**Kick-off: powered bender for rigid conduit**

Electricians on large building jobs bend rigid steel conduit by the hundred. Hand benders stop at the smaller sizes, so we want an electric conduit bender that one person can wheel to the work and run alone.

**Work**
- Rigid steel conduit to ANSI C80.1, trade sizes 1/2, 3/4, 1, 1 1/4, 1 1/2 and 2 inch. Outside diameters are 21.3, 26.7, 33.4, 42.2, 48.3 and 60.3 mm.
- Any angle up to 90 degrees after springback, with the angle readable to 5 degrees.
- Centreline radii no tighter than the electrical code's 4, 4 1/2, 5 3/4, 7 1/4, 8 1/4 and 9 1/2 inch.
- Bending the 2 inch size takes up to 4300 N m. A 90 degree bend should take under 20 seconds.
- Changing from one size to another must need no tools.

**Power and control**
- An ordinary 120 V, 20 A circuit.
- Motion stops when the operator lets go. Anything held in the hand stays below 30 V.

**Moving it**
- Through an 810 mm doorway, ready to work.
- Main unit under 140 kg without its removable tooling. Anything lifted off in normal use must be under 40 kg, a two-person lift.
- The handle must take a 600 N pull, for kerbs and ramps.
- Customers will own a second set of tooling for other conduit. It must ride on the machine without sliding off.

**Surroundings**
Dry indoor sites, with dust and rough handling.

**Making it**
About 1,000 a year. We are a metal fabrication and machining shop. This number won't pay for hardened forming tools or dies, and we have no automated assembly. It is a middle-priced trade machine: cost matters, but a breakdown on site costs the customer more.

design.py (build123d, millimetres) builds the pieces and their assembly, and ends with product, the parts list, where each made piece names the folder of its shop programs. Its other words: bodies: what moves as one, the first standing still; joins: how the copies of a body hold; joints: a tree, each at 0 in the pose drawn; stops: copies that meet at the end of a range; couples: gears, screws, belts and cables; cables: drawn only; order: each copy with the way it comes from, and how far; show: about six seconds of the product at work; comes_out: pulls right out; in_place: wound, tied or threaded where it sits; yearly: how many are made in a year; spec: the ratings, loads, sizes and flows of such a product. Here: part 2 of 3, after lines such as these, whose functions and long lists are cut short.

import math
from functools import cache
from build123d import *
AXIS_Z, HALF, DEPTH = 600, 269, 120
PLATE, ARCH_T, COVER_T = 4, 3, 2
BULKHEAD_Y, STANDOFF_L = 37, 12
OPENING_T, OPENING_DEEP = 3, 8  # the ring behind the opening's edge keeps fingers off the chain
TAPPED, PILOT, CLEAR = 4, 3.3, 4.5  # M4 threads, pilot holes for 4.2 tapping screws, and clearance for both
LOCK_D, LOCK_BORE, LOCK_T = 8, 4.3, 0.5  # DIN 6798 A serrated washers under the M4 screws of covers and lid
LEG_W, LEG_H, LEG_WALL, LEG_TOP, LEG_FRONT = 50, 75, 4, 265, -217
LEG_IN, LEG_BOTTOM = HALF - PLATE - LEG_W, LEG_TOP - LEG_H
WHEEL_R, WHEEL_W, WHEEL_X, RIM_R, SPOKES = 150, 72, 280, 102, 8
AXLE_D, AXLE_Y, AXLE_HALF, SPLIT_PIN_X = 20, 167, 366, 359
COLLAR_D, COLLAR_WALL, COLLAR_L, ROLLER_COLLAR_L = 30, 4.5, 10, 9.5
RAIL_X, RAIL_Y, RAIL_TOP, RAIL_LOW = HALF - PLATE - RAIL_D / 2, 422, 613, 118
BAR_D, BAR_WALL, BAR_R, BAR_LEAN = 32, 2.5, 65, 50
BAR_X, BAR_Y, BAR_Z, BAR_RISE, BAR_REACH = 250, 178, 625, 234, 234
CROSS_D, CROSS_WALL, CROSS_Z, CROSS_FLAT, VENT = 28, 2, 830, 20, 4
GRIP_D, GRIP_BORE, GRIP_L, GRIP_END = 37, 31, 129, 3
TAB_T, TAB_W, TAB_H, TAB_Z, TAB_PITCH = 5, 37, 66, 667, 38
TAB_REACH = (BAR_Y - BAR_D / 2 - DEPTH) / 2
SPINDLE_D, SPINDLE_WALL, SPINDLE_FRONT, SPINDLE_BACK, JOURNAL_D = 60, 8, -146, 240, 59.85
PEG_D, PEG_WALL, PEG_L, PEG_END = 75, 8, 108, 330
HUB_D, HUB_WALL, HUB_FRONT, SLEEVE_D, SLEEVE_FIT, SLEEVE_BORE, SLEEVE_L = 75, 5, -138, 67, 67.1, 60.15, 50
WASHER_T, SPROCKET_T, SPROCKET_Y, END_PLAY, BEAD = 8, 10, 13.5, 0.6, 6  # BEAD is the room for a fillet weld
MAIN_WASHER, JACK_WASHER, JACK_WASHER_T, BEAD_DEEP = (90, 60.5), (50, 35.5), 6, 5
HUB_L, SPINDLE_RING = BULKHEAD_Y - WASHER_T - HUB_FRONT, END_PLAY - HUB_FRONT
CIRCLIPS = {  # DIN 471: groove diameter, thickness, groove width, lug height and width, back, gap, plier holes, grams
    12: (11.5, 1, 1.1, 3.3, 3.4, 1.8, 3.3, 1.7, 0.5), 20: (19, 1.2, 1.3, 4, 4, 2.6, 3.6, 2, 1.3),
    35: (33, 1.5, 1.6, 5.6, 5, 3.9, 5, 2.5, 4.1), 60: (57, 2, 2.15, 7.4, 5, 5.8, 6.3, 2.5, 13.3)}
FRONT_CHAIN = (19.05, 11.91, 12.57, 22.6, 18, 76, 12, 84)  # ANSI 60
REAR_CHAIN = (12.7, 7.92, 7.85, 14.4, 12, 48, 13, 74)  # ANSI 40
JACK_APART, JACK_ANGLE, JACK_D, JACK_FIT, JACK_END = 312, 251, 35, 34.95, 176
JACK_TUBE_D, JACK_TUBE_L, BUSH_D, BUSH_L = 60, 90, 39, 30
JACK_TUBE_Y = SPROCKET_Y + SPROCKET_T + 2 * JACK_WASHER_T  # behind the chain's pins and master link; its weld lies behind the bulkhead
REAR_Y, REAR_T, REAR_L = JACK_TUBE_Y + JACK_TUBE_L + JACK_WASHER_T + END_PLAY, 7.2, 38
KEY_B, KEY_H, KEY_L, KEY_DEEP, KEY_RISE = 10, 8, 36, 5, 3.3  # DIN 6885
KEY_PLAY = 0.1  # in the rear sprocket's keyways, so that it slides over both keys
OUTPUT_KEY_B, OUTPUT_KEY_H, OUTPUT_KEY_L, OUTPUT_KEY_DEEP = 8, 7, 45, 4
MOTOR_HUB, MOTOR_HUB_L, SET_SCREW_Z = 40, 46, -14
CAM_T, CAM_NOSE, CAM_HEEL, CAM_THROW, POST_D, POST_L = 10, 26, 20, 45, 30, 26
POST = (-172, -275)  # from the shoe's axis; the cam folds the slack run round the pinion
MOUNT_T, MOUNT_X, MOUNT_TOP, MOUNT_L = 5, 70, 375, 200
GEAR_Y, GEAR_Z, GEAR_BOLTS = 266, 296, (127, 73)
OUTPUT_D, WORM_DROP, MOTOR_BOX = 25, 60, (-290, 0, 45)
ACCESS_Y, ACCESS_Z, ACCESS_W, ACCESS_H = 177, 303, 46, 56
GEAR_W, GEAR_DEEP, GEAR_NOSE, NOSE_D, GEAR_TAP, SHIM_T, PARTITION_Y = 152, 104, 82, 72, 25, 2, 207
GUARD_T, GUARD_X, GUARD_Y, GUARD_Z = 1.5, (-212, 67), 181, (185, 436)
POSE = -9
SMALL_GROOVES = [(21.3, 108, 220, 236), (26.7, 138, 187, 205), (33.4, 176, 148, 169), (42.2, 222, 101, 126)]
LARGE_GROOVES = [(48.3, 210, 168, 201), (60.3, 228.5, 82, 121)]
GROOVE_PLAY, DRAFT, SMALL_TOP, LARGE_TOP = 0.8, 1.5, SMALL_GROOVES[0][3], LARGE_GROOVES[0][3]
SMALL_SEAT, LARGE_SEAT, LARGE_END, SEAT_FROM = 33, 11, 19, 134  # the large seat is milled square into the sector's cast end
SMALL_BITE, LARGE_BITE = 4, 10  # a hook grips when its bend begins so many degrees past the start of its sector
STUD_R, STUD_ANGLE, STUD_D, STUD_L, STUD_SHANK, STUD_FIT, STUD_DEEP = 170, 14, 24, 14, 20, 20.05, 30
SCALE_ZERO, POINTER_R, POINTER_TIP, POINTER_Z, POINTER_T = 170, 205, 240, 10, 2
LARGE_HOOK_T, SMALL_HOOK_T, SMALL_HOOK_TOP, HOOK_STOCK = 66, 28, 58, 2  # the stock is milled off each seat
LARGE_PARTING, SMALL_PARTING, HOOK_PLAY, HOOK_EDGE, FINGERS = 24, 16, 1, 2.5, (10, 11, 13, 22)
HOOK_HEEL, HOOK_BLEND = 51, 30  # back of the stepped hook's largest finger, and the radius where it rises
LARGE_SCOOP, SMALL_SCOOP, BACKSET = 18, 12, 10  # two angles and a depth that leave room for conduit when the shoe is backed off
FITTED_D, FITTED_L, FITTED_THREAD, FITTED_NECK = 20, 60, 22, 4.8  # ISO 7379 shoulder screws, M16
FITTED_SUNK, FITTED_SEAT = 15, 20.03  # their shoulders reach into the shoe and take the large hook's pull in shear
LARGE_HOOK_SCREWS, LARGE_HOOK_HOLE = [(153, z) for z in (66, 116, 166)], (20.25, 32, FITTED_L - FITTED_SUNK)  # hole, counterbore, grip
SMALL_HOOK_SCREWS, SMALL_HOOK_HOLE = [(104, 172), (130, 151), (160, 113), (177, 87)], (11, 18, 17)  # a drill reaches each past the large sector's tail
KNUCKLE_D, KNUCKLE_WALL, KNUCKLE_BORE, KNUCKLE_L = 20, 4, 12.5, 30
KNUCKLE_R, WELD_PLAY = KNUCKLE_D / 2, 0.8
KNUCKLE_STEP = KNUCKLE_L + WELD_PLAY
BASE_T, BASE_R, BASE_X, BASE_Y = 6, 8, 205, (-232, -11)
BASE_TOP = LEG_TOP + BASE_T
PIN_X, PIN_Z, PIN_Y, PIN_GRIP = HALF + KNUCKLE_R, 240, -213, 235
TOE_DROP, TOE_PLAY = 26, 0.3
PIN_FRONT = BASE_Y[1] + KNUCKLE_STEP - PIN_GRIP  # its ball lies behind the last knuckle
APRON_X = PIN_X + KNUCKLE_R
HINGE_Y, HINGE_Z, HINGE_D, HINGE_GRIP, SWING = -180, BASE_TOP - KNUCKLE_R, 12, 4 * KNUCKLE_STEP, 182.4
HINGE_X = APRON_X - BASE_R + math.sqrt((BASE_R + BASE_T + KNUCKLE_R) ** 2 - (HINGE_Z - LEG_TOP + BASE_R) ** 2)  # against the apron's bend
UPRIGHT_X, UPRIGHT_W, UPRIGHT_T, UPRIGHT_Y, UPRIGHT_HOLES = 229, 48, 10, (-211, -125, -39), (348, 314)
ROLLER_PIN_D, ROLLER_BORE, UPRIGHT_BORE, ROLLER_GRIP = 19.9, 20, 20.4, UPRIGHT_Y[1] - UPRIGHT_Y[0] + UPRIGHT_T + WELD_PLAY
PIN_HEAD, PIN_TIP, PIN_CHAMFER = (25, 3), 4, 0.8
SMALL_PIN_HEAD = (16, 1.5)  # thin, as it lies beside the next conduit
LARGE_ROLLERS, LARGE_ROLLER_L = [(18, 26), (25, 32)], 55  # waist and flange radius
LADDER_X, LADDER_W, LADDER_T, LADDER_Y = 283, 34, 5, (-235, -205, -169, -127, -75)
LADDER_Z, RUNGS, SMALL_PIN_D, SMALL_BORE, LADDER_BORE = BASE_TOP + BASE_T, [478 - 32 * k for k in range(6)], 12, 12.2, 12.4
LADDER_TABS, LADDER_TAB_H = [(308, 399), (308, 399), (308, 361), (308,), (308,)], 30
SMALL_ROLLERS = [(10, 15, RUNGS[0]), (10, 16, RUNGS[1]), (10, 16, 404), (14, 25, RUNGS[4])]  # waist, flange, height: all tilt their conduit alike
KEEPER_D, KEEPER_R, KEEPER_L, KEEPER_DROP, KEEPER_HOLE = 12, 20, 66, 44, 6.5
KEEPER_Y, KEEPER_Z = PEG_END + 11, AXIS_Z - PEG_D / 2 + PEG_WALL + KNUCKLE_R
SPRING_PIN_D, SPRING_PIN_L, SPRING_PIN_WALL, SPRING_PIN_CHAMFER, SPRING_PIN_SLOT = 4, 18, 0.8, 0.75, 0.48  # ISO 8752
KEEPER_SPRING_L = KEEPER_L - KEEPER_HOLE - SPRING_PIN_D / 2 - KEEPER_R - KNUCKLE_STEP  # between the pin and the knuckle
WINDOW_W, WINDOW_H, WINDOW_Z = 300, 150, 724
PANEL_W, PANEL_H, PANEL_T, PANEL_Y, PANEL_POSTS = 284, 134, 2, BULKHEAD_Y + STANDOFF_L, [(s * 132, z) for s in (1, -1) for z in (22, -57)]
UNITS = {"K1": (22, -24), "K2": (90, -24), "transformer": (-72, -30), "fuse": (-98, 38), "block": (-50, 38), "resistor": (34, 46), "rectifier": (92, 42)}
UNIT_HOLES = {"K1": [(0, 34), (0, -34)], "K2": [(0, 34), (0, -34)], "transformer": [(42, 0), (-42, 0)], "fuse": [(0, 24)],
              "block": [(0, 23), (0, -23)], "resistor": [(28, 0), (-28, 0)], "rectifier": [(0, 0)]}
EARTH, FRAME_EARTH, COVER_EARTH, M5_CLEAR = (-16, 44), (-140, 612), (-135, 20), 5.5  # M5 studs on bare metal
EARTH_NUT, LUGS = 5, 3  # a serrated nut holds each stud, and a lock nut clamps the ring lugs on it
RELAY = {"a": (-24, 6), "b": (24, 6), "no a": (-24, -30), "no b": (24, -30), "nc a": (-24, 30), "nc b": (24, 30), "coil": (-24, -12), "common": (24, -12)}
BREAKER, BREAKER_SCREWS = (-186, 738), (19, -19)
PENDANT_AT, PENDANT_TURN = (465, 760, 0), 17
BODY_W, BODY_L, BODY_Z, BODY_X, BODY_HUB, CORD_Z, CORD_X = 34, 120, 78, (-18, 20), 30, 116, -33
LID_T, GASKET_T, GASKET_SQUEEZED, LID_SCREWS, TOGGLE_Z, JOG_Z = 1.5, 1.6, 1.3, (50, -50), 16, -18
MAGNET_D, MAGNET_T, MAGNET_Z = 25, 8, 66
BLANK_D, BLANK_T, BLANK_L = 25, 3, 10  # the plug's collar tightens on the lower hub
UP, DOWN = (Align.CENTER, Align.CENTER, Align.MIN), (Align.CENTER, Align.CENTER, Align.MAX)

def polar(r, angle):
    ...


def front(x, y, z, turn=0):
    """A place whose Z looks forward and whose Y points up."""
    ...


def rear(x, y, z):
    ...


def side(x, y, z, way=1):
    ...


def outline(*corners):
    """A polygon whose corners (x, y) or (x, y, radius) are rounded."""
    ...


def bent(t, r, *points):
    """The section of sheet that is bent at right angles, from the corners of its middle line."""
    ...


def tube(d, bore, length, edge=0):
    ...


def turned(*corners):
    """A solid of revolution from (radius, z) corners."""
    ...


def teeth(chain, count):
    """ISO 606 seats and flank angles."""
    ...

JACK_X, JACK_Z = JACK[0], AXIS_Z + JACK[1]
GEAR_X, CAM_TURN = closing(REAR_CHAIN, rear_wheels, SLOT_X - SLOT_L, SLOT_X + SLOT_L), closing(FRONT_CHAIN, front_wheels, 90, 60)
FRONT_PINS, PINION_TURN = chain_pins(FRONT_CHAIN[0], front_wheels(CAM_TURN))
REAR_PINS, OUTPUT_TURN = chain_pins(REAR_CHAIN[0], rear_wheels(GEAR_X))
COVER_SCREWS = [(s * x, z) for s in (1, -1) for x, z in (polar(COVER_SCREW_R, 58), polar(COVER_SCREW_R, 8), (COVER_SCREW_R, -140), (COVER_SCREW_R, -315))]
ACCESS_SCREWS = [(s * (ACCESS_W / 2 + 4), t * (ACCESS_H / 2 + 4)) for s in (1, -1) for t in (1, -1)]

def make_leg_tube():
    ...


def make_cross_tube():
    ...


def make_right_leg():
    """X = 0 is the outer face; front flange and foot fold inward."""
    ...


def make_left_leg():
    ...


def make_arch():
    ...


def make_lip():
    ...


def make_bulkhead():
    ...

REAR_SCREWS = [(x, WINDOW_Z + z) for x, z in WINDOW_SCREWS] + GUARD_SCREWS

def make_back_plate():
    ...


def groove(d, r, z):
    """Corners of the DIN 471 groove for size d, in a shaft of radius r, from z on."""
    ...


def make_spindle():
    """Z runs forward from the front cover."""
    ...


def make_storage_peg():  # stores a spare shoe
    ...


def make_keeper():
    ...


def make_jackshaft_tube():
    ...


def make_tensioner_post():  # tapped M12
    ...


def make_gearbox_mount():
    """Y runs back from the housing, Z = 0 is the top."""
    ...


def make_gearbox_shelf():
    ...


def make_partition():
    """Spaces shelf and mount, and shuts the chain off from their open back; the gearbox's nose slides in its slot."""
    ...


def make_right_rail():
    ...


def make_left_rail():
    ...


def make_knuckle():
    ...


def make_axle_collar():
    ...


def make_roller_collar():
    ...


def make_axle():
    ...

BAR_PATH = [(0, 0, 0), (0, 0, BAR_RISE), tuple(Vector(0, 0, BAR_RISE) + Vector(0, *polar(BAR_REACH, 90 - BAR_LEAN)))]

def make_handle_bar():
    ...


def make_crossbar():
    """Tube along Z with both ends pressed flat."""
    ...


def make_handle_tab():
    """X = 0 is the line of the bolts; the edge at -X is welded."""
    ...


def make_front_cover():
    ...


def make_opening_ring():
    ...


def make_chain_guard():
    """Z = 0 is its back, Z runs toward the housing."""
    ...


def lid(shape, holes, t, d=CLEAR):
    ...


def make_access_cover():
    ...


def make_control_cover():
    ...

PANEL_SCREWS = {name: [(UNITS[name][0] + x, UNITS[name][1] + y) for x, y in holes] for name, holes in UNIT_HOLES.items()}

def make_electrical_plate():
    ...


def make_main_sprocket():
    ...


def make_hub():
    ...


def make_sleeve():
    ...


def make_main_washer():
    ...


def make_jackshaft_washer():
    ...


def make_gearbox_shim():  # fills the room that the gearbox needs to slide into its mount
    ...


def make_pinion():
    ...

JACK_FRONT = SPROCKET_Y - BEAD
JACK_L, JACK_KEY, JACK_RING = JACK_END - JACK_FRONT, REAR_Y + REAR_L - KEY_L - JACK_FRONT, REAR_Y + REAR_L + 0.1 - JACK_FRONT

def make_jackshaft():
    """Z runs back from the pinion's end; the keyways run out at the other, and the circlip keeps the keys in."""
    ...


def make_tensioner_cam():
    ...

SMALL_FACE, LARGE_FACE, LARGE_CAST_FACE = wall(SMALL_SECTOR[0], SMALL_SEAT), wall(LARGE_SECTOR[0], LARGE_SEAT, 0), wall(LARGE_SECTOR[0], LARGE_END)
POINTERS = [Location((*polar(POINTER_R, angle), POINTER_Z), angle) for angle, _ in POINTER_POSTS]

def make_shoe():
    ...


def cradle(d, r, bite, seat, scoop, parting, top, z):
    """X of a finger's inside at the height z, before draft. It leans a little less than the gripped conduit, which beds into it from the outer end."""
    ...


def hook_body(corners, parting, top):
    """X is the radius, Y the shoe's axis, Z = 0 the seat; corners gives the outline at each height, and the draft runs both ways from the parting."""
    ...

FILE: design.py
def large_hook_corners(z):
    """Each finger wraps its conduit from the outside; both open to the middle."""
    (d1, r1, z1, _), (d2, r2, z2, _) = LARGE_GROOVES
    x1, x2 = (cradle(d, r, LARGE_BITE, LARGE_SEAT, LARGE_SCOOP, LARGE_PARTING, LARGE_HOOK_T, z) for d, r, *_ in LARGE_GROOVES)
    a1, a2 = d1 / 2 + HOOK_PLAY, d2 / 2 + HOOK_PLAY
    bar = r1 - a1 - BACKSET
    return [(125, 36, 10), (125, 174, 10), (175, 209, 30), (254, 209, 30), (276, 180, 14), (268, z1 - 8, 6), (x1, z1 - 8, 6), (x1, z1 + a1, a1 - 0.5),
            (bar, z1 + a1, a1 - 0.5), (bar, z2 - a2, 24), (x2, z2 - a2, a2 - 0.5), (x2, z2 + 8, 6), (300, z2 + 8, 8), (312, 60, 20), (276, 20, 40), (190, 20, 40)]


def large_hook_casting():
    with BuildPart() as casting:
        add(hook_body(large_hook_corners, LARGE_PARTING, LARGE_HOOK_T))
        fillet(casting.faces().sort_by(Axis.Z)[-1].edges(), HOOK_EDGE)
        with BuildSketch(Plane.XZ):  # clears the step beside its seat
            add(outline((124, -10), (SEAT_FROM + 3, -10), (SEAT_FROM + 2, 10, 8), (124, LARGE_PARTING)))
        extrude(amount=-250, mode=Mode.SUBTRACT)
    return casting.part


def hook(casting, screws, hole, counterbore, grip):
    with BuildPart() as piece:
        add(casting)
        split(bisect_by=Plane.XY)
        with Locations(*[(r, z, LARGE_HOOK_T) for r, z in screws]):
            CounterBoreHole(hole / 2, counterbore / 2, LARGE_HOOK_T - grip)
    return piece.part


def make_large_hook():
    return hook(large_hook_casting(), LARGE_HOOK_SCREWS, *LARGE_HOOK_HOLE)


def stepped_hook_corners(z):
    """Four fingers in steps, all open to the front."""
    corners = [(166, 64, 20), (72, 190, 14), (72, 228, 5)]
    for (d, r, y, _), finger, top in zip(SMALL_GROOVES, FINGERS, (*[SMALL_HOOK_T] * 3, SMALL_HOOK_TOP)):
        a, seat = d / 2 + HOOK_PLAY, SMALL_SEAT - y * math.tan(math.radians(DRAFT))
        x, waist = (cradle(d, r, SMALL_BITE, seat, SMALL_SCOOP, SMALL_PARTING, top, height) for height in (z, SMALL_PARTING))
        wall, tip, back = r - a - BACKSET, y + a / 5 + 2, waist + finger
        corners += [(wall, 228, 5) if r < 120 else (wall, y + 0.3 * a, 10), (wall, y - a, a - 0.5), (x, y - a, a - 0.5), (x, tip, 2.5), (back, tip, 3)]
        corners += [(back, y - 0.7 * a, a)] if r < 200 else [(back, HOOK_HEEL, 34), (195, HOOK_HEEL, 30)]
    return corners


def stepped_hook_casting():
    with BuildPart() as casting:
        add(hook_body(stepped_hook_corners, SMALL_PARTING, SMALL_HOOK_TOP))
        with BuildSketch(Plane.XZ):
            add(outline((60, SMALL_HOOK_T), (208, SMALL_HOOK_T, HOOK_BLEND), (238, SMALL_HOOK_TOP + 2), (60, SMALL_HOOK_TOP + 2)))
        extrude(amount=-250, mode=Mode.SUBTRACT)
    return casting.part


def make_stepped_hook():
    return hook(stepped_hook_casting(), SMALL_HOOK_SCREWS, *SMALL_HOOK_HOLE)


def make_drive_stud():  # pressed into the shoe
    r, shank = STUD_D / 2, STUD_FIT / 2
    return turned((0, -STUD_L), (r - 2, -STUD_L), (r, 2 - STUD_L), (r, 0), (shank, 0), (shank, STUD_DEEP - 1), (shank - 1, STUD_DEEP), (0, STUD_DEEP))


def make_pointer():
    """X points away from the shoe's axis; the tip stands out beyond the rims, and the slot sets it by 1.4 degrees each way."""
    with BuildPart() as pointer:
        with BuildSketch():
            add(outline((-9, -14, 3), (9, -14, 3), (POINTER_TIP - POINTER_R, 0, 0.5), (9, 14, 3), (-9, 14, 3)))
            SlotCenterToCenter(10, 6.6, rotation=90, mode=Mode.SUBTRACT)
        extrude(amount=-POINTER_T)
    return pointer.part


# ---- Roller supports


def make_support_base():
    """Lies on the leg; its apron carries the knuckles, and the toe under the pin keeps it from swinging."""
    top, apron, toe = LEG_TOP + BASE_T / 2, APRON_X + BASE_T / 2, PIN_Z - TOE_DROP
    with BuildPart() as base:
        with BuildSketch(Plane.XZ.offset(-BASE_Y[1])):
            add(bent(BASE_T, BASE_R, (BASE_X, top), (apron, top), (apron, PIN_Z - 6)))
        extrude(amount=BASE_Y[1] - PIN_Y)
        with BuildSketch(Plane.XY.offset(LEG_TOP)):
            add(outline((BASE_X, BASE_Y[0], 4), (APRON_X - BASE_R, BASE_Y[0]), (APRON_X - BASE_R, PIN_Y), (BASE_X, PIN_Y)))
        extrude(amount=BASE_T)
        with BuildSketch(Plane.XZ.offset(85)):
            add(bent(BASE_T, BASE_R, (apron, PIN_Z), (apron, toe), (HALF + TOE_PLAY, toe)))
        extrude(amount=55)
    return base.part


def upright(w, t, foot, top, holes, d, tabs=()):
    with BuildPart() as piece:
        with BuildSketch():
            with Locations((0, top)):
                Circle(w / 2)
                Rectangle(w, top - foot, align=(Align.CENTER, Align.MAX))
            for z in tabs:
                with Locations((w / 2, z)):
                    Rectangle(2 * LADDER_T, LADDER_TAB_H)
            with Locations(*[(0, z) for z in holes]):
                Circle(d / 2, mode=Mode.SUBTRACT)
        extrude(amount=t / 2, both=True)
    return piece.part


def make_tall_upright():
    return upright(UPRIGHT_W, UPRIGHT_T, BASE_TOP, UPRIGHT_HOLES[0], UPRIGHT_HOLES, UPRIGHT_BORE)


def make_short_upright():
    return upright(UPRIGHT_W, UPRIGHT_T, BASE_TOP, UPRIGHT_HOLES[1], UPRIGHT_HOLES[1:], UPRIGHT_BORE)


def ladder(k):
    """The two front uprights have the whole row of holes, the others those of their rollers."""
    holes = RUNGS if k < 2 else [z for *_, z in SMALL_ROLLERS[k - 1:k + 1]]
    return upright(LADDER_W, LADDER_T, LADDER_Z, RUNGS[(0, 0, 1, 2, 4)[k]], holes, LADDER_BORE, LADDER_TABS[k])


def make_upright_a():
    return ladder(1)


def make_upright_b():
    return ladder(2)


def make_upright_c():
    return ladder(3)


def make_upright_d():
    return ladder(4)


def make_face_plate():
    y0, y1, y2, y3, y4 = LADDER_Y
    with BuildPart() as plate:
        with BuildSketch():
            start, end = y0 - LADDER_T / 2, y4 + LADDER_T / 2
            add(outline((start, LADDER_Z), (end, LADDER_Z), (end, 330), (y3 + 2, 330), (y3 + 2, 358), (start, 452, 3)))
            with Locations(*[(y, z) for y, tabs in zip(LADDER_Y, LADDER_TABS) for z in tabs]):
                Rectangle(LADDER_T + 0.2, LADDER_TAB_H + 0.2, mode=Mode.SUBTRACT)
            for y, z, r in ((y1, 354, 23), ((y2 + y3) / 2, 336, 14), ((y3 + y4) / 2, 308, 14)):
                with Locations((y, z)):
                    Circle(r, mode=Mode.SUBTRACT)
        extrude(amount=LADDER_T)
    return plate.part


def make_small_support_base():
    """Its two ears carry the knuckles, and meet the apron when it hangs down."""
    start, end = LADDER_Y[0] - 6, HINGE_Y + 3 * KNUCKLE_STEP + KNUCKLE_L
    with BuildPart() as base:
        with BuildSketch():
            add(outline((LADDER_X - 20, start, 3), (HINGE_X + 3, start, 3), (HINGE_X + 3, end), (LADDER_X - 20, end, 3)))
            with Locations(*[(HINGE_X, HINGE_Y + k * KNUCKLE_STEP) for k in (1, 3)]):
                Rectangle(18, KNUCKLE_L, align=(Align.CENTER, Align.MIN))
        extrude(amount=BASE_T)
    return base.part


def roller(conduit, waist, flange, length, bore):  # runs greased on its pin
    with BuildPart() as piece:
        with BuildSketch(Plane.XZ):
            add(outline((bore / 2, -length / 2), (flange, -length / 2), (flange, length / 2), (bore / 2, length / 2)))
            with Locations((waist + conduit / 2 + 1, 0)):
                Circle(conduit / 2 + 1, mode=Mode.SUBTRACT)
        revolve(axis=Axis.Z)
        chamfer(piece.edges().filter_by(GeomType.CIRCLE).filter_by(lambda e: abs(e.radius - flange) < 0.01 and abs(abs(e.arc_center.Z) - length / 2) < 0.01), 0.5)
    return piece.part


def small_roller_sizes(k):
    return SMALL_GROOVES[k][0], *SMALL_ROLLERS[k][:2], LADDER_Y[k + 1] - LADDER_Y[k] - LADDER_T - 1, SMALL_BORE


def large_roller_sizes(k):
    return LARGE_GROOVES[k][0], *LARGE_ROLLERS[k], LARGE_ROLLER_L, ROLLER_BORE


def make_roller_a():
    return roller(*small_roller_sizes(0))


def make_roller_b():
    return roller(*small_roller_sizes(1))


def make_roller_c():
    return roller(*small_roller_sizes(2))


def make_roller_d():
    return roller(*small_roller_sizes(3))


def make_roller_e():
    return roller(*large_roller_sizes(0))


def make_roller_f():
    return roller(*large_roller_sizes(1))


def headed_pin(d, head_d, head, grip):
    r, end = d / 2, grip + PIN_TIP
    return turned((0, -head), (head_d / 2, -head), (head_d / 2, 0), (r, 0), *groove(round(d), r, grip), (r, end - PIN_CHAMFER), (r - PIN_CHAMFER, end), (0, end))


def small_pin_sizes(k):
    return SMALL_PIN_D, *SMALL_PIN_HEAD, LADDER_Y[k + 1] - LADDER_Y[k] + LADDER_T + WELD_PLAY


def make_roller_pin():
    return headed_pin(ROLLER_PIN_D, *PIN_HEAD, ROLLER_GRIP)


def make_small_pin_a():
    return headed_pin(*small_pin_sizes(0))


def make_small_pin_b():
    return headed_pin(*small_pin_sizes(1))


def make_small_pin_c():
    return headed_pin(*small_pin_sizes(2))


def make_small_pin_d():
    return headed_pin(*small_pin_sizes(3))

def make_hinge_pin():
    r, end = HINGE_D / 2, HINGE_GRIP / 2 + PIN_TIP
    with BuildPart() as pin:
        add(turned((0, 0), (r, 0), *groove(HINGE_D, r, HINGE_GRIP / 2), (r, end - PIN_CHAMFER), (r - PIN_CHAMFER, end), (0, end)))
        mirror(about=Plane.XY)
    return pin.part


# ---- Bought parts


def make_tyre():
    w = WHEEL_W / 2
    treads = [c for z in range(-25, 26, 10) for c in ((WHEEL_R, z - 2), (WHEEL_R - 3, z - 1), (WHEEL_R - 3, z + 1), (WHEEL_R, z + 2))]
    return turned((RIM_R, 3 - w), (112, 3 - w), (114, -w), (WHEEL_R, -w, 5), *treads, (WHEEL_R, w, 5), (114, w), (112, w - 3), (RIM_R, w - 3))


def make_wheel():
    with BuildPart() as wheel:
        Cylinder(RIM_R, WHEEL_W - 6)
        Cylinder(RIM_R - 6, WHEEL_W, mode=Mode.SUBTRACT)
        Cylinder(RIM_R - 2, 6)
        with PolarLocations(RIM_R / 2 + 6, SPOKES):
            Box(RIM_R - 18, 7, WHEEL_W - 16)
        Cylinder(25, WHEEL_W)
        Hole(AXLE_D / 2 + 0.15)
    return wheel.part


def make_grip():
    return turned((0, 0), (GRIP_BORE / 2, 0), (GRIP_BORE / 2, GRIP_END - GRIP_L), (GRIP_D / 2, GRIP_END - GRIP_L), (GRIP_D / 2, GRIP_END, 2), (0, GRIP_END))


def roller_chain(chain, pins):
    pitch, roller_d, inner, outer, high = chain[:5]
    links = [Location((p + q) / 2, math.degrees(math.atan2(q.Y - p.Y, q.X - p.X))) for p, q in zip(pins, pins[1:] + pins[:1])]
    with BuildPart() as piece:
        with BuildSketch(Plane.XY.offset(inner / 2)):
            with Locations(*links):
                Rectangle(pitch, 0.7 * high)
            with Locations(*pins):
                Circle(high / 2)
        extrude(amount=(outer - inner) / 2)
        mirror(about=Plane.XY)
        with Locations(*pins):
            Cylinder(roller_d / 2, inner)
    return piece.part

def hub_sprocket(count, hub, length, bore, key, keys):
    """The hub faces the housing, so that the chain pulls close to the gearbox's bearing."""
    top = bore / 2 + KEY_RISE
    with BuildPart() as sprocket:
        with BuildSketch(Plane.XY.offset(-REAR_L)):
            add(teeth(REAR_CHAIN, count))
        extrude(amount=REAR_T)
        with Locations((0, 0, -REAR_L)):
            Cylinder(hub / 2, length, align=UP)
        Hole(bore / 2)
        with PolarLocations(top / 2, keys):
            Box(top, key, 3 * REAR_L, mode=Mode.SUBTRACT)
        if keys == 1:
            with Locations((0, hub / 2, SET_SCREW_Z)):
                Cylinder(3, hub / 2, rotation=(90, 0, 0), mode=Mode.SUBTRACT)
    return sprocket.part


GEAR_HIGH = (LEG_BOTTOM + MOUNT_T - GEAR_Z, MOUNT_TOP - MOUNT_T - SHIM_T - GEAR_Z)


def make_gearbox():
    """About its output shaft; the motor flange is NEMA 56C."""
    with BuildPart() as box:
        with Locations((0, 0, sum(GEAR_HIGH) / 2)):
            Box(GEAR_W, GEAR_DEEP, GEAR_HIGH[1] - GEAR_HIGH[0])
        fillet(box.edges().filter_by(Axis.Z), 6)
        with Locations(front(0, 0, 0)):
            Cylinder(NOSE_D / 2, GEAR_NOSE, align=UP)
            Cylinder(OUTPUT_D / 2 + 0.05, GEAR_NOSE, align=UP, mode=Mode.SUBTRACT)
        with Locations(side(0, 0, -WORM_DROP, -1)):
            Cylinder(38, 110, align=UP)
            with Locations((0, 0, 110)):
                Cylinder(82, 12, align=UP)
        with Locations(*[(0, 0, z) for z in GEAR_HIGH]), GridLocations(*GEAR_BOLTS, 2, 2):
            Cylinder(5, 2 * GEAR_TAP, mode=Mode.SUBTRACT)
    return box.part


def make_motor():
    with BuildPart() as motor:
        with Locations(side(-122, 0, -WORM_DROP, -1)):
            Cylinder(82, 12, align=UP)
            Cylinder(63, 275, align=UP)
        fillet(motor.edges().sort_by(Axis.X)[0], 10)
        with Locations(MOTOR_BOX):
            Box(84, 60, 60, align=DOWN)
            Cylinder(10, 12, align=DOWN, mode=Mode.SUBTRACT)
    return motor.part


OUTPUT_KEYWAY = Plane((OUTPUT_D / 2 - OUTPUT_KEY_DEEP, 0, MOTOR_HUB_L / 2 - REAR_L), x_dir=(0, 0, 1), z_dir=(1, 0, 0))


def make_output_key():
    with BuildPart() as key:
        with BuildSketch():
            SlotOverall(OUTPUT_KEY_L, OUTPUT_KEY_B)
        extrude(amount=OUTPUT_KEY_H)
    return key.part


def make_output_shaft():
    end = MOTOR_HUB_L - REAR_L + 1
    with BuildPart() as shaft:
        with Locations((0, 0, end)):
            Cylinder(OUTPUT_D / 2, GEAR_Y - REAR_Y + end - 0.5, align=DOWN)
        add(OUTPUT_KEYWAY * make_output_key(), mode=Mode.SUBTRACT)
    return shaft.part


def make_screw(d, length, head, high, kind):
    """kind: hex (head across flats), flange, socket, pan or countersunk."""
    with BuildPart() as screw:
        Cylinder(d / 2, length, align=DOWN)
        if kind in ("hex", "flange"):
            with BuildSketch():
                RegularPolygon(head / 2, 6, major_radius=False)
            extrude(amount=high)
            if kind == "flange":
                Cylinder(1.1 * d, 2, align=UP)
        elif kind == "countersunk":
            Cone(d / 2, head / 2, high, align=DOWN)
            with BuildSketch():
                RegularPolygon(0.3 * d, 6, major_radius=False)
            extrude(amount=-high / 2, mode=Mode.SUBTRACT)
        else:
            Cylinder(head / 2, high, align=UP)
            fillet(screw.edges().sort_by(Axis.Z)[-1], high / (2 if kind == "pan" else 10))
            with BuildSketch(Plane.XY.offset(high)):
                if kind == "socket":
                    RegularPolygon(0.42 * d, 6, major_radius=False)
                else:
                    Rectangle(d, 0.2 * d)
                    Rectangle(0.2 * d, d)
            extrude(amount=-high / 2, mode=Mode.SUBTRACT)
    return screw.part


def make_nut(d, flats, high):
    return lid(RegularPolygon(flats / 2, 6, major_radius=False), [(0, 0)], high, d)


def make_lock_nut(d, flats, high, overall):
    return make_nut(d, flats, high) + turned((d / 2, high), (0.47 * flats, high), (0.47 * flats, overall, 1), (d / 2, overall))


def make_shoulder_screw():
    """Z = 0 is the end of the shoulder."""
    with BuildPart() as screw:
        add(turned((0, -FITTED_THREAD), (8, -FITTED_THREAD), (8, -FITTED_NECK), (6.6, -FITTED_NECK), (6.6, 0), (FITTED_D / 2, 0), (FITTED_D / 2, FITTED_L),
                   (15, FITTED_L), (15, FITTED_L + 14, 1.2), (0, FITTED_L + 14)))
        with BuildSketch(screw.faces().sort_by(Axis.Z)[-1]):
            RegularPolygon(5, 6, major_radius=False)
        extrude(amount=-8.8, mode=Mode.SUBTRACT)
    return screw.part


def make_circlip(d):
    floor, t, _, lug, wide, back, gap, hole, _ = CIRCLIPS[d]
    r, across = floor / 2, (gap + wide) / 2
    with BuildPart() as ring:
        with BuildSketch():
            with Locations((0, 0.2 * back)):
                Circle(r + 0.8 * back)
            with Locations((-across, -0.6 * r), (across, -0.6 * r)):
                Rectangle(wide, r + lug, align=(Align.CENTER, Align.MAX))
            Circle(r + lug, mode=Mode.INTERSECT)
            Circle(r, mode=Mode.SUBTRACT)
            Rectangle(gap, d, align=(Align.CENTER, Align.MAX), mode=Mode.SUBTRACT)
            with Locations((0, -math.sqrt((r + lug - hole) ** 2 - across**2))), GridLocations(2 * across, 1, 2, 1):
                Circle(hole / 2, mode=Mode.SUBTRACT)
        extrude(amount=t)
    return ring.part


def make_split_pin():
    """ISO 1234 5 x 32; Z = 0 is the foot of its eye, and the legs are opened by 60 degrees where they leave the axle."""
    d, gap, r, high, shank = 4.5, 0.045, 2.3, 5.5, AXLE_D - 2.7
    foot = (high**2 + gap**2 - r**2) / (2 * (r - gap))
    x, z = (foot + gap) * r / (foot + r), foot * high / (foot + r)
    with BuildPart() as pin:
        for way, length in ((1, 36), (-1, 32)):
            with BuildSketch() as wire:
                Circle(d / 2)
                with Locations((way * (gap - d), 0)):
                    Rectangle(2 * d, 2 * d, mode=Mode.SUBTRACT)
            with BuildLine(Plane.XZ) as leg:
                Line((way * gap, 0), (way * gap, -shank))
                bend = JernArc((way * gap, -shank), (0, -1), d, way * 60)
                PolarLine((way * (gap + d / 2), -shank - polar(d, 60)[1]), length - shank - bend.length, way * 60 - 90)
            sweep(wire.sketch, path=leg.line)
        with BuildLine(Plane.XZ) as eye:
            rise = TangentArc((-gap, 0), (-x, z), tangent=(0, 1))
            loop = TangentArc((-x, z), (x, z), tangent=rise % 1)
            TangentArc((x, z), (gap, 0), tangent=loop % 1)
        sweep(wire.sketch, path=eye.line)
    return pin.part


def make_spring_pin():
    with BuildPart() as pin:
        with Locations((0, 0, -SPRING_PIN_L / 2)):
            Cylinder(SPRING_PIN_D / 2, SPRING_PIN_L)
            chamfer(pin.edges().filter_by(GeomType.CIRCLE), SPRING_PIN_CHAMFER, 0.5 * SPRING_PIN_WALL)
            Cylinder(SPRING_PIN_D / 2 - SPRING_PIN_WALL, SPRING_PIN_L, mode=Mode.SUBTRACT)
        with Locations((0, -SPRING_PIN_D / 2, -SPRING_PIN_L / 2)):
            Box(SPRING_PIN_SLOT, SPRING_PIN_D, SPRING_PIN_L, mode=Mode.SUBTRACT)
    return pin.part


def make_support_pin():
    with BuildPart() as pin:
        add(turned((0, 14), (4, 14), (4, 3), (8.5, 3), (8.5, 0), (6, 0), (6, -PIN_GRIP - 10), (4, -PIN_GRIP - 12), (0, -PIN_GRIP - 12)))
        with Locations((0, -4.4, -PIN_GRIP - 1.45)):  # the sprung ball
            Sphere(2.5)
        with Locations((0, 0, 10)):
            Cylinder(1.9, 10, rotation=(0, 90, 0), mode=Mode.SUBTRACT)
    return pin.part


def make_gland():
    with BuildPart() as gland:
        with BuildSketch():
            RegularPolygon(12.5, 6, major_radius=False)
            Circle(6.5, mode=Mode.SUBTRACT)
        extrude(amount=17)
        add(turned((6.5, -9), (10, -9), (10, 2), (12, 2), (12, 26, 4), (6.5, 26)))
    return gland.part


def make_conduit_body():
    """Type LB, M20 hubs; Z = 0 is the face under the lid, Y points up."""
    deep = BODY_X[1] - BODY_X[0]
    with BuildPart() as body:
        with BuildSketch():
            SlotOverall(BODY_L, BODY_W, rotation=90)
        extrude(amount=-deep)
        fillet(body.edges().group_by(Axis.Z)[0], 7)
        hubs = Location((0, BLANK_T - BODY_Z, -BODY_X[1]), (90, 0, 0)), Location((0, CORD_Z - BODY_Z, CORD_X - BODY_X[1]), (180, 0, 0))
        with Locations(*hubs):
            Cylinder(BODY_HUB / 2, 28, align=DOWN)
        with BuildSketch():
            RectangleRounded(BODY_W - 6, 84, 6)
        extrude(amount=3 - deep, mode=Mode.SUBTRACT)
        with Locations(*hubs):
            Cylinder(10, 40, align=DOWN, mode=Mode.SUBTRACT)
        with Locations(*[(0, y) for y in LID_SCREWS]):
            Cylinder(2, 9, align=DOWN, mode=Mode.SUBTRACT)
        with Locations((0, MAGNET_Z - BODY_Z, -deep)):
            Cylinder(M5_CLEAR / 2, 8, mode=Mode.SUBTRACT)
    return body.part


def make_blanking_plug():
    """M20; Z = 0 is the outer face of its collar."""
    with BuildPart() as plug:
        Cylinder(BLANK_D / 2, BLANK_T, align=UP)
        Cylinder(10, BLANK_T + BLANK_L, align=UP)
        with BuildSketch():
            RegularPolygon(5, 6, major_radius=False)
        extrude(amount=7, mode=Mode.SUBTRACT)
    return plug.part


def make_magnet():
    return turned((M5_CLEAR / 2, 0), (MAGNET_D / 2, 0), (MAGNET_D / 2, MAGNET_T), (M5_CLEAR / 2 + 3.15, MAGNET_T), (M5_CLEAR / 2, MAGNET_T - 3.15))


def make_gasket():  # at its free thickness
    return lid(SlotOverall(BODY_L, BODY_W, rotation=90) - RectangleRounded(BODY_W - 6, 84, 6), [(0, y) for y in LID_SCREWS], GASKET_T)


def unit(blocks, terminals, holes=()):
    """An electric part from blocks (x, y, length, width, height), terminal posts (x, y, top) and fixing holes."""
    with BuildPart() as piece:
        for x, y, length, width, height in blocks:
            with Locations((x, y)):
                Box(length, width, height, align=UP)
        for x, y, top in terminals:
            with Locations((x, y)):
                Cylinder(2, top, align=UP)
        for x, y in holes:
            with Locations((x, y)):
                Hole(CLEAR / 2)
    return piece.part


TERMINALS = {"K1": {name: (*at, 20) for name, at in RELAY.items()},
             "transformer": {"live": (-21, 25, 40), "neutral": (-7, 25, 40), "out": (7, 25, 40), "back": (21, 25, 40)},
             "fuse": {"in": (0, 14, 20), "out": (0, -20, 20)},
             "block": {f"{name} {s}": (x, y, 16) for name, y in (("neutral", 11), ("out", 0), ("back", -11)) for s, x in (("in", -5), ("on", 5))},
             "resistor": {"a": (-15, 0, 22), "b": (15, 0, 22)},
             "rectifier": {"ac 1": (-10, 10, 18), "ac 2": (10, -10, 18), "plus": (10, 10, 18), "minus": (-10, -10, 18)}}
TERMINALS["K2"] = TERMINALS["K1"]
BLOCKS = {"K1": [(0, 0, 62, 80, 6), (0, 0, 34, 52, 46)], "transformer": [(0, 0, 96, 30, 6), (0, 0, 72, 44, 52), (0, 0, 52, 60, 34)],
          "fuse": [(0, 2, 13, 54, 6), (0, -3, 7, 32, 15)], "block": [(0, 0, 22, 56, 6), (0, 0, 22, 36, 12)],
          "resistor": [(0, 0, 66, 14, 6), (0, 0, 44, 14, 15)], "rectifier": [(0, 0, 29, 29, 6)]}


def make_unit(name):
    return unit(BLOCKS[name], TERMINALS[name].values(), UNIT_HOLES[name])


def switch_body(length, width, deep, terminals):
    """Z = 0 is the back of the panel; the bush has an M12 x 1 thread."""
    with BuildPart() as body:
        add(unit([(0, 0, width, length, deep)], [(0, y, deep + 6) for y in terminals]), rotation=(0, 180, 0))
        Cylinder(6, 10, align=UP)
        Cylinder(4.1, 10, align=UP, mode=Mode.SUBTRACT)
    return body.part


def make_lever():
    with BuildPart() as lever:
        Sphere(4.05)
        Cone(1.8, 3, 17, align=UP)
        fillet(lever.edges().sort_by(Axis.Z)[-1], 2)
    return lever.part


def make_breaker():
    with BuildPart() as body:
        add(unit([(0, 0, 19, 50, 36)], [(0, y, 42) for y in (16, -16)]), rotation=(0, 180, 0))
        Cylinder(6.5, 10, align=UP)
        Cylinder(4.1, 10, align=UP, mode=Mode.SUBTRACT)
        with Locations(*[(0, y) for y in BREAKER_SCREWS]):
            Cylinder(2, 9, align=DOWN, mode=Mode.SUBTRACT)
    return body.part


def make_plug():
    """NEMA 5-20P; the cord leaves at +Z."""
    with BuildPart() as plug:
        add(turned((0, 0), (17, 0, 2), (17, 28, 8), (9, 44), (7, 62), (0, 62)))
        with Locations((6.35, 4), Location((-6.35, 4, 0), 90)):
            Box(1.5, 6.35, 17, align=DOWN)
        with Locations((0, -8)):
            Cylinder(2.4, 20, align=DOWN)
    return plug.part


# ---- Places

SHOE = front(0, 0, AXIS_Z, POSE)
PANEL = rear(0, PANEL_Y + PANEL_T, WINDOW_Z)
GEAR = Pos(GEAR_X, GEAR_Y, GEAR_Z)
OUTPUT = front(GEAR_X, REAR_Y, GEAR_Z, OUTPUT_TURN)
JACKSHAFT = rear(JACK_X, JACK_FRONT, JACK_Z)
PENDANT = Location(PENDANT_AT, PENDANT_TURN)
FACE = PENDANT * side(BODY_X[1], 0, BODY_Z)
LID = FACE * Pos(0, 0, GASKET_SQUEEZED)
MAINS_SWITCH = rear(BREAKER[0], DEPTH - PLATE, BREAKER[1])
CONTROL_COVER = rear(0, DEPTH, WINDOW_Z)
EARTHS = [(rear(FRAME_EARTH[0], DEPTH, FRAME_EARTH[1]), PLATE), (PANEL * Location((*EARTH, -PANEL_T), (180, 0, 0)), PANEL_T),
          (CONTROL_COVER * Pos(*COVER_EARTH, GUARD_T), GUARD_T)]  # under the screw's head, and the sheet's thickness
PLUG = Location((-380, 560, 17), (90, 0, 0))
HINGE = rear(HINGE_X, HINGE_Y + 1.5 * KNUCKLE_STEP + KNUCKLE_L / 2, HINGE_Z)
SIDES = (1, -1)
SMALL_ROLLER_AT = [(LADDER_X, -SMALL_GROOVES[k][2], SMALL_ROLLERS[k][2]) for k in range(4)]
SMALL_PINS = [front(x, y + LADDER_T / 2, z) for (x, _, z), y in zip(SMALL_ROLLER_AT, LADDER_Y[1:])]
LARGE_ROLLER_AT = [(UPRIGHT_X, -LARGE_GROOVES[k][2], UPRIGHT_HOLES[k]) for k in range(2)]
ROLLER_PINS = [rear(UPRIGHT_X, UPRIGHT_Y[0] - UPRIGHT_T / 2, UPRIGHT_HOLES[0]) * Rot(0, 0, 180), front(UPRIGHT_X, UPRIGHT_Y[2] + UPRIGHT_T / 2, UPRIGHT_HOLES[1])]
KNUCKLES = [*[(-236, y, LEG_TOP + KNUCKLE_R) for y in (-112, -42)],  # left leg
            *[(PIN_X, y, PIN_Z) for y in (PIN_Y + KNUCKLE_STEP, BASE_Y[1] + WELD_PLAY)],  # right leg
            *[(PIN_X, y, PIN_Z) for y in (PIN_Y, PIN_Y + 2 * KNUCKLE_STEP, BASE_Y[1] - KNUCKLE_L)],  # inside the apron
            *[(HINGE_X, HINGE_Y + k * KNUCKLE_STEP, HINGE_Z) for k in (0, 2, 1, 3)],  # outside the apron, and under the small support
            (0, KEEPER_Y - KEEPER_R - KNUCKLE_STEP, KEEPER_Z)]  # inside the storage peg
TAB_BOLTS = [(s, TAB_Z + z) for s in SIDES for z in (TAB_PITCH / 2, -TAB_PITCH / 2)]
SCREW_SEATS = {"Cover": [front(x, 0, AXIS_Z + z) for x, z in COVER_SCREWS], "Rear": [rear(x, DEPTH + GUARD_T, z) for x, z in REAR_SCREWS],
               "Access": [side(HALF + GUARD_T, ACCESS_Y + y, ACCESS_Z + z) for y, z in ACCESS_SCREWS], "Lid": [LID * Pos(0, y, LID_T) for y in LID_SCREWS]}
GEAR_BOLT_AT = [(GEAR_X + s * GEAR_BOLTS[0] / 2, GEAR_Y + t * GEAR_BOLTS[1] / 2) for s in SIDES for t in SIDES]

if __name__ == "__main__":
    leg_tube, knuckle, collar, tab, bar, grip, tyre, wheel = make_leg_tube(), make_knuckle(), make_axle_collar(), make_handle_tab(), make_handle_bar(), make_grip(), make_tyre(), make_wheel()
    sleeve, jack_washer, stud, pointer, roller_pin, gland, lever = make_sleeve(), make_jackshaft_washer(), make_drive_stud(), make_pointer(), make_roller_pin(), make_gland(), make_lever()
    tall, ladder_a, contactor, ring, split_pin = make_tall_upright(), make_upright_a(), make_unit("K1"), make_circlip(20), make_split_pin()
    tapping, m4, m5, m6 = make_screw(4.2, 13, 8, 3.4, "pan"), make_screw(4, 12, 8, 3.1, "pan"), make_screw(5, 20, 9.5, 3.7, "pan"), make_screw(6, 10, 12, 4.6, "pan")
    m8, m10, m10_cap, m16 = make_screw(8, 20, 13, 5.3, "hex"), make_screw(10, 25, 15, 9, "flange"), make_screw(10, 35, 16, 10, "socket"), make_shoulder_screw()
    m5_nut, m8_nut, switch_nut, key, bush = make_nut(5, 8, 4.7), make_lock_nut(8, 13, 6.8, 9.2), make_nut(12, 14, 2.5), Box(KEY_L, KEY_B, KEY_H, align=(Align.MIN, Align.CENTER, Align.MIN)), tube(BUSH_D, JACK_D, BUSH_L, 0.6)

    washer, standoff, roller_collar, gland_nut = tube(37, 21, 3), tube(8.7, 6, STANDOFF_L), make_roller_collar(), make_nut(20, 26, 5)
    m4_short, m4_lid, m6_hex = make_screw(4, 8, 8, 3.1, "pan"), make_screw(4, 10, 8, 3.1, "pan"), make_screw(6, 12, 10, 4, "hex")
    flange_nut, m5_lock_nut, small_ring = make_nut(5, 8, EARTH_NUT) + tube(11.8, 5, 1), make_lock_nut(5, 8, 4.7, 6.2), make_circlip(12)
    lock_washer = tube(LOCK_D, LOCK_BORE, LOCK_T)
    assembly = Compound(children=[
        *[front(s * (LEG_IN + LEG_W / 2), DEPTH, LEG_TOP - LEG_H / 2) * leg_tube for s in SIDES],  # Leg tube
        side(-LEG_IN, DEPTH - PLATE - LEG_H / 2, LEG_BOTTOM + LEG_W / 2) * Rot(0, 0, 90) * make_cross_tube(),  # Cross tube
        Pos(HALF, 0, 0) * make_right_leg(),  # Right leg
        Pos(-HALF, 0, 0) * make_left_leg(),  # Left leg
        front(0, DEPTH, AXIS_Z) * make_arch(),  # Arch
        front(0, COVER_T + PLATE, AXIS_Z) * make_lip(),  # Lip
        front(0, BULKHEAD_Y + PLATE, AXIS_Z) * make_bulkhead(),  # Bulkhead
        front(0, DEPTH, AXIS_Z) * make_back_plate(),  # Back plate
        front(0, 0, AXIS_Z) * make_spindle(),  # Spindle
        front(0, PEG_END, AXIS_Z) * make_storage_peg(),  # Storage peg

        Pos(0, KEEPER_Y, KEEPER_Z) * make_keeper(),  # Keeper
        Pos(0, KEEPER_Y - KEEPER_L + KEEPER_HOLE, KEEPER_Z + SPRING_PIN_L / 2) * make_spring_pin(),  # Keeper pin
        front(0, KEEPER_Y - KEEPER_R - KNUCKLE_STEP, KEEPER_Z) * tube(18, 13, KEEPER_SPRING_L),  # Keeper spring
        rear(JACK_X, JACK_TUBE_Y, JACK_Z) * make_jackshaft_tube(),  # Jackshaft tube
        rear(POST[0], SPROCKET_Y + CAM_T, AXIS_Z + POST[1]) * make_tensioner_post(),  # Tensioner post
        Pos(0, DEPTH, MOUNT_TOP) * make_gearbox_mount(),  # Gearbox mount
        Pos(0, DEPTH, LEG_BOTTOM) * make_gearbox_shelf(),  # Gearbox shelf
        Pos(0, 0, 0) * make_partition(),  # Partition
        Pos(RAIL_X, 0, 0) * make_right_rail(),  # Right rail
        Pos(-RAIL_X, 0, 0) * make_left_rail(),  # Left rail
        *[rear(*at) * knuckle for at in KNUCKLES],  # Knuckle
        *[side(s * HALF, AXLE_Y, WHEEL_R, s) * collar for s in SIDES],  # Axle collar
        *[rear(x, y + s * (LARGE_ROLLER_L + ROLLER_COLLAR_L + WELD_PLAY) / 2 - ROLLER_COLLAR_L / 2, z) * roller_collar for x, y, z in LARGE_ROLLER_AT for s in SIDES],  # Roller collar
        side(0, AXLE_Y, WHEEL_R) * Rot(0, 0, 90) * make_axle(),  # Axle
        *[side(s * (WHEEL_X + WHEEL_W / 2), AXLE_Y, WHEEL_R) * wheel for s in SIDES],  # Wheel
        *[side(s * (WHEEL_X + WHEEL_W / 2), AXLE_Y, WHEEL_R) * tyre for s in SIDES],  # Tyre
        *[side(s * (WHEEL_X + WHEEL_W + 1), AXLE_Y, WHEEL_R, s) * washer for s in SIDES],  # Axle washer
        *[Location((s * SPLIT_PIN_X, AXLE_Y, WHEEL_R + AXLE_D / 2 - 1.5), 90) * split_pin for s in SIDES],  # Split pin
        *[side(s * (BAR_X - 1.5 * TAB_T), DEPTH + TAB_REACH, TAB_Z) * tab for s in SIDES],  # Handle tab
        *[side(s * (BAR_X - 0.5 * TAB_T), DEPTH + TAB_REACH, TAB_Z, -1) * tab for s in SIDES],  # Handle tab
        *[Pos(s * BAR_X, BAR_Y, BAR_Z) * bar for s in SIDES],  # Handle bar
        side(0, BAR_Y, CROSS_Z) * make_crossbar(),  # Crossbar
        *[Pos(s * BAR_X, BAR_Y, BAR_Z) * Location(BAR_PATH[-1], (-BAR_LEAN, 0, 0)) * grip for s in SIDES],  # Grip
        *[side(s * BAR_X, DEPTH + TAB_REACH, z, s) * m8 for s, z in TAB_BOLTS],  # Handle bolt
        *[side(s * (BAR_X - 2 * TAB_T), DEPTH + TAB_REACH, z, -s) * m8_nut for s, z in TAB_BOLTS],  # Handle nut
        GEAR * make_gearbox(),  # Gearbox
        GEAR * Pos(0, 0, GEAR_HIGH[1]) * make_gearbox_shim(),  # Gearbox shim
        GEAR * make_motor(),  # Motor
        OUTPUT * make_output_shaft(),  # Output shaft
        OUTPUT * OUTPUT_KEYWAY.location * make_output_key(),  # Output key
        OUTPUT * hub_sprocket(REAR_CHAIN[6], MOTOR_HUB, MOTOR_HUB_L, OUTPUT_D, OUTPUT_KEY_B, 1),  # Motor sprocket
        OUTPUT * rear(0, OUTPUT_D / 2 + 6, SET_SCREW_Z) * Cylinder(3, 6, align=DOWN),  # Set screw
        *[Pos(x, y, MOUNT_TOP) * m10 for x, y in GEAR_BOLT_AT],  # Gearbox bolt
        *[Location((x, y, LEG_BOTTOM), (180, 0, 0)) * m10 for x, y in GEAR_BOLT_AT],  # Gearbox bolt
        front(JACK_X, REAR_Y + REAR_L - REAR_T / 2, JACK_Z) * roller_chain(REAR_CHAIN, REAR_PINS),  # Rear chain
        front(JACK_X, REAR_Y, JACK_Z) * hub_sprocket(REAR_CHAIN[5], 70, REAR_L, JACK_D, KEY_B + KEY_PLAY, 2),  # Rear sprocket
        JACKSHAFT * make_jackshaft(),  # Jackshaft
        *[JACKSHAFT * Plane((s * (JACK_D / 2 - KEY_DEEP), 0, JACK_KEY), x_dir=(0, 0, 1), z_dir=(s, 0, 0)).location * key for s in SIDES],  # Jackshaft key
        JACKSHAFT * Pos(0, 0, JACK_RING) * make_circlip(35),  # Jackshaft circlip
        *[rear(JACK_X, JACK_TUBE_Y + y, JACK_Z) * bush for y in (0, JACK_TUBE_L - BUSH_L)],  # Bush
        *[rear(JACK_X, JACK_TUBE_Y + y, JACK_Z) * jack_washer for y in (-2 * JACK_WASHER_T, -JACK_WASHER_T, JACK_TUBE_L)],  # Jackshaft washer
        front(JACK_X, SPROCKET_Y + SPROCKET_T, JACK_Z, PINION_TURN) * make_pinion(),  # Pinion
        front(0, SPROCKET_Y + SPROCKET_T / 2, AXIS_Z) * roller_chain(FRONT_CHAIN, FRONT_PINS),  # Front chain
        front(POST[0], SPROCKET_Y + CAM_T, AXIS_Z + POST[1], CAM_TURN) * make_tensioner_cam(),  # Tensioner cam
        front(POST[0], SPROCKET_Y, AXIS_Z + POST[1]) * make_screw(12, 30, 18, 7.5, "hex"),  # Tensioner screw
        front(0, SPROCKET_Y + SPROCKET_T, AXIS_Z) * make_main_sprocket(),  # Main sprocket
        rear(0, HUB_FRONT, AXIS_Z) * make_hub(),  # Hub
        *[rear(0, HUB_FRONT + y, AXIS_Z) * sleeve for y in (0, HUB_L - SLEEVE_L)],  # Sleeve
        rear(0, BULKHEAD_Y - WASHER_T, AXIS_Z) * make_main_washer(),  # Main washer
        front(0, -SPINDLE_RING, AXIS_Z) * make_circlip(SPINDLE_D),  # Spindle circlip
        front(0, COVER_T, AXIS_Z) * make_front_cover(),  # Front cover
        front(0, COVER_T + OPENING_DEEP, AXIS_Z) * make_opening_ring(),  # Opening ring
        front(0, GUARD_Y, 0) * make_chain_guard(),  # Chain guard
        side(HALF, ACCESS_Y, ACCESS_Z) * make_access_cover(),  # Access cover
        CONTROL_COVER * make_control_cover(),  # Control cover
        *[at * lock_washer for at in sum(SCREW_SEATS.values(), [])],  # Lock washer
        *[at * Pos(0, 0, LOCK_T) * m4_short for at in SCREW_SEATS["Cover"]],  # Cover screw
        *[at * Pos(0, 0, LOCK_T) * m4_short for at in SCREW_SEATS["Rear"]],  # Rear screw
        *[at * Pos(0, 0, LOCK_T) * m4_short for at in SCREW_SEATS["Access"]],  # Access screw
        SHOE * make_shoe(),  # Shoe
        SHOE * LARGE_FACE * make_large_hook(),  # Large hook
        SHOE * SMALL_FACE * make_stepped_hook(),  # Stepped hook
        *[SHOE * LARGE_FACE * Pos(*at, -FITTED_SUNK) * m16 for at in LARGE_HOOK_SCREWS],  # Large hook screw
        *[SHOE * SMALL_FACE * Pos(*at, SMALL_HOOK_HOLE[2]) * m10_cap for at in SMALL_HOOK_SCREWS],  # Stepped hook screw
        *[SHOE * at * Pos(0, 0, -SPROCKET_Y) * stud for at in PolarLocations(STUD_R, 4, STUD_ANGLE)],  # Drive stud
        *[SHOE * at * pointer for at in POINTERS],  # Pointer
        *[SHOE * at * Location((0, 0, -POINTER_T), (180, 0, 0)) * m6_hex for at in POINTERS],  # Pointer screw
        Pos(0, 0, 0) * make_support_base(),  # Support base
        *[front(UPRIGHT_X, y, 0) * tall for y in UPRIGHT_Y[:2]],  # Tall upright
        front(UPRIGHT_X, UPRIGHT_Y[2], 0) * make_short_upright(),  # Short upright
        front(*LARGE_ROLLER_AT[0]) * make_roller_e(),  # Roller E
        front(*LARGE_ROLLER_AT[1]) * make_roller_f(),  # Roller F
        *[at * roller_pin for at in ROLLER_PINS],  # Roller pin
        *[at * Pos(0, 0, ROLLER_GRIP) * ring for at in ROLLER_PINS],  # Roller circlip
        front(PIN_X, PIN_FRONT, PIN_Z - 0.25) * make_support_pin(),  # Support pin
        front(PIN_X, PIN_FRONT - 10, PIN_Z - 12.8) * Torus(13, 1.1),  # Pull ring
        HINGE * make_hinge_pin(),  # Hinge pin
        *[HINGE * Rot(0, turn, 0) * Pos(0, 0, HINGE_GRIP / 2) * small_ring for turn in (0, 180)],  # Hinge circlip
        Pos(0, 0, BASE_TOP) * make_small_support_base(),  # Small support base
        side(LADDER_X + LADDER_W / 2, 0, 0) * make_face_plate(),  # Face plate
        *[front(LADDER_X, y, 0) * ladder_a for y in LADDER_Y[:2]],  # Upright A
        front(LADDER_X, LADDER_Y[2], 0) * make_upright_b(),  # Upright B
        front(LADDER_X, LADDER_Y[3], 0) * make_upright_c(),  # Upright C
        front(LADDER_X, LADDER_Y[4], 0) * make_upright_d(),  # Upright D
        front(*SMALL_ROLLER_AT[0]) * make_roller_a(),  # Roller A
        front(*SMALL_ROLLER_AT[1]) * make_roller_b(),  # Roller B
        front(*SMALL_ROLLER_AT[2]) * make_roller_c(),  # Roller C
        front(*SMALL_ROLLER_AT[3]) * make_roller_d(),  # Roller D
        SMALL_PINS[0] * make_small_pin_a(),  # Small pin A
        SMALL_PINS[1] * make_small_pin_b(),  # Small pin B
        SMALL_PINS[2] * make_small_pin_c(),  # Small pin C
        SMALL_PINS[3] * make_small_pin_d(),  # Small pin D
        *[at * Pos(0, 0, small_pin_sizes(k)[-1]) * small_ring for k, at in enumerate(SMALL_PINS)],  # Small circlip
        *[rear(x, BULKHEAD_Y, WINDOW_Z + z) * standoff for x, z in PANEL_POSTS],  # Standoff
        PANEL * Pos(0, 0, -PANEL_T) * make_electrical_plate(),  # Electrical plate
        *[PANEL * Pos(*at) * m6 for at in PANEL_POSTS],  # Plate screw
        *[PANEL * Pos(*UNITS[name]) * contactor for name in ("K1", "K2")],  # Contactor

        PANEL * Pos(*UNITS["transformer"]) * make_unit("transformer"),  # Transformer
        PANEL * Pos(*UNITS["fuse"]) * make_unit("fuse"),  # Fuse holder
        PANEL * Pos(*UNITS["block"]) * make_unit("block"),  # Terminal block
        PANEL * Pos(*UNITS["resistor"]) * make_unit("resistor"),  # Brake resistor
        PANEL * Pos(*UNITS["rectifier"]) * make_unit("rectifier"),  # Rectifier
        *[PANEL * Pos(*at, 6) * tapping for at in sum(PANEL_SCREWS.values(), [])],  # Part screw
        *[at * m5 for at, _ in EARTHS],  # Earth screw
        *[at * Location((0, 0, -t), (180, 0, 0)) * flange_nut for at, t in EARTHS],  # Earth nut
        *[at * Location((0, 0, -t - EARTH_NUT - LUGS), (180, 0, 0)) * m5_lock_nut for at, t in EARTHS],  # Earth lock nut
        MAINS_SWITCH * make_breaker(),  # Breaker
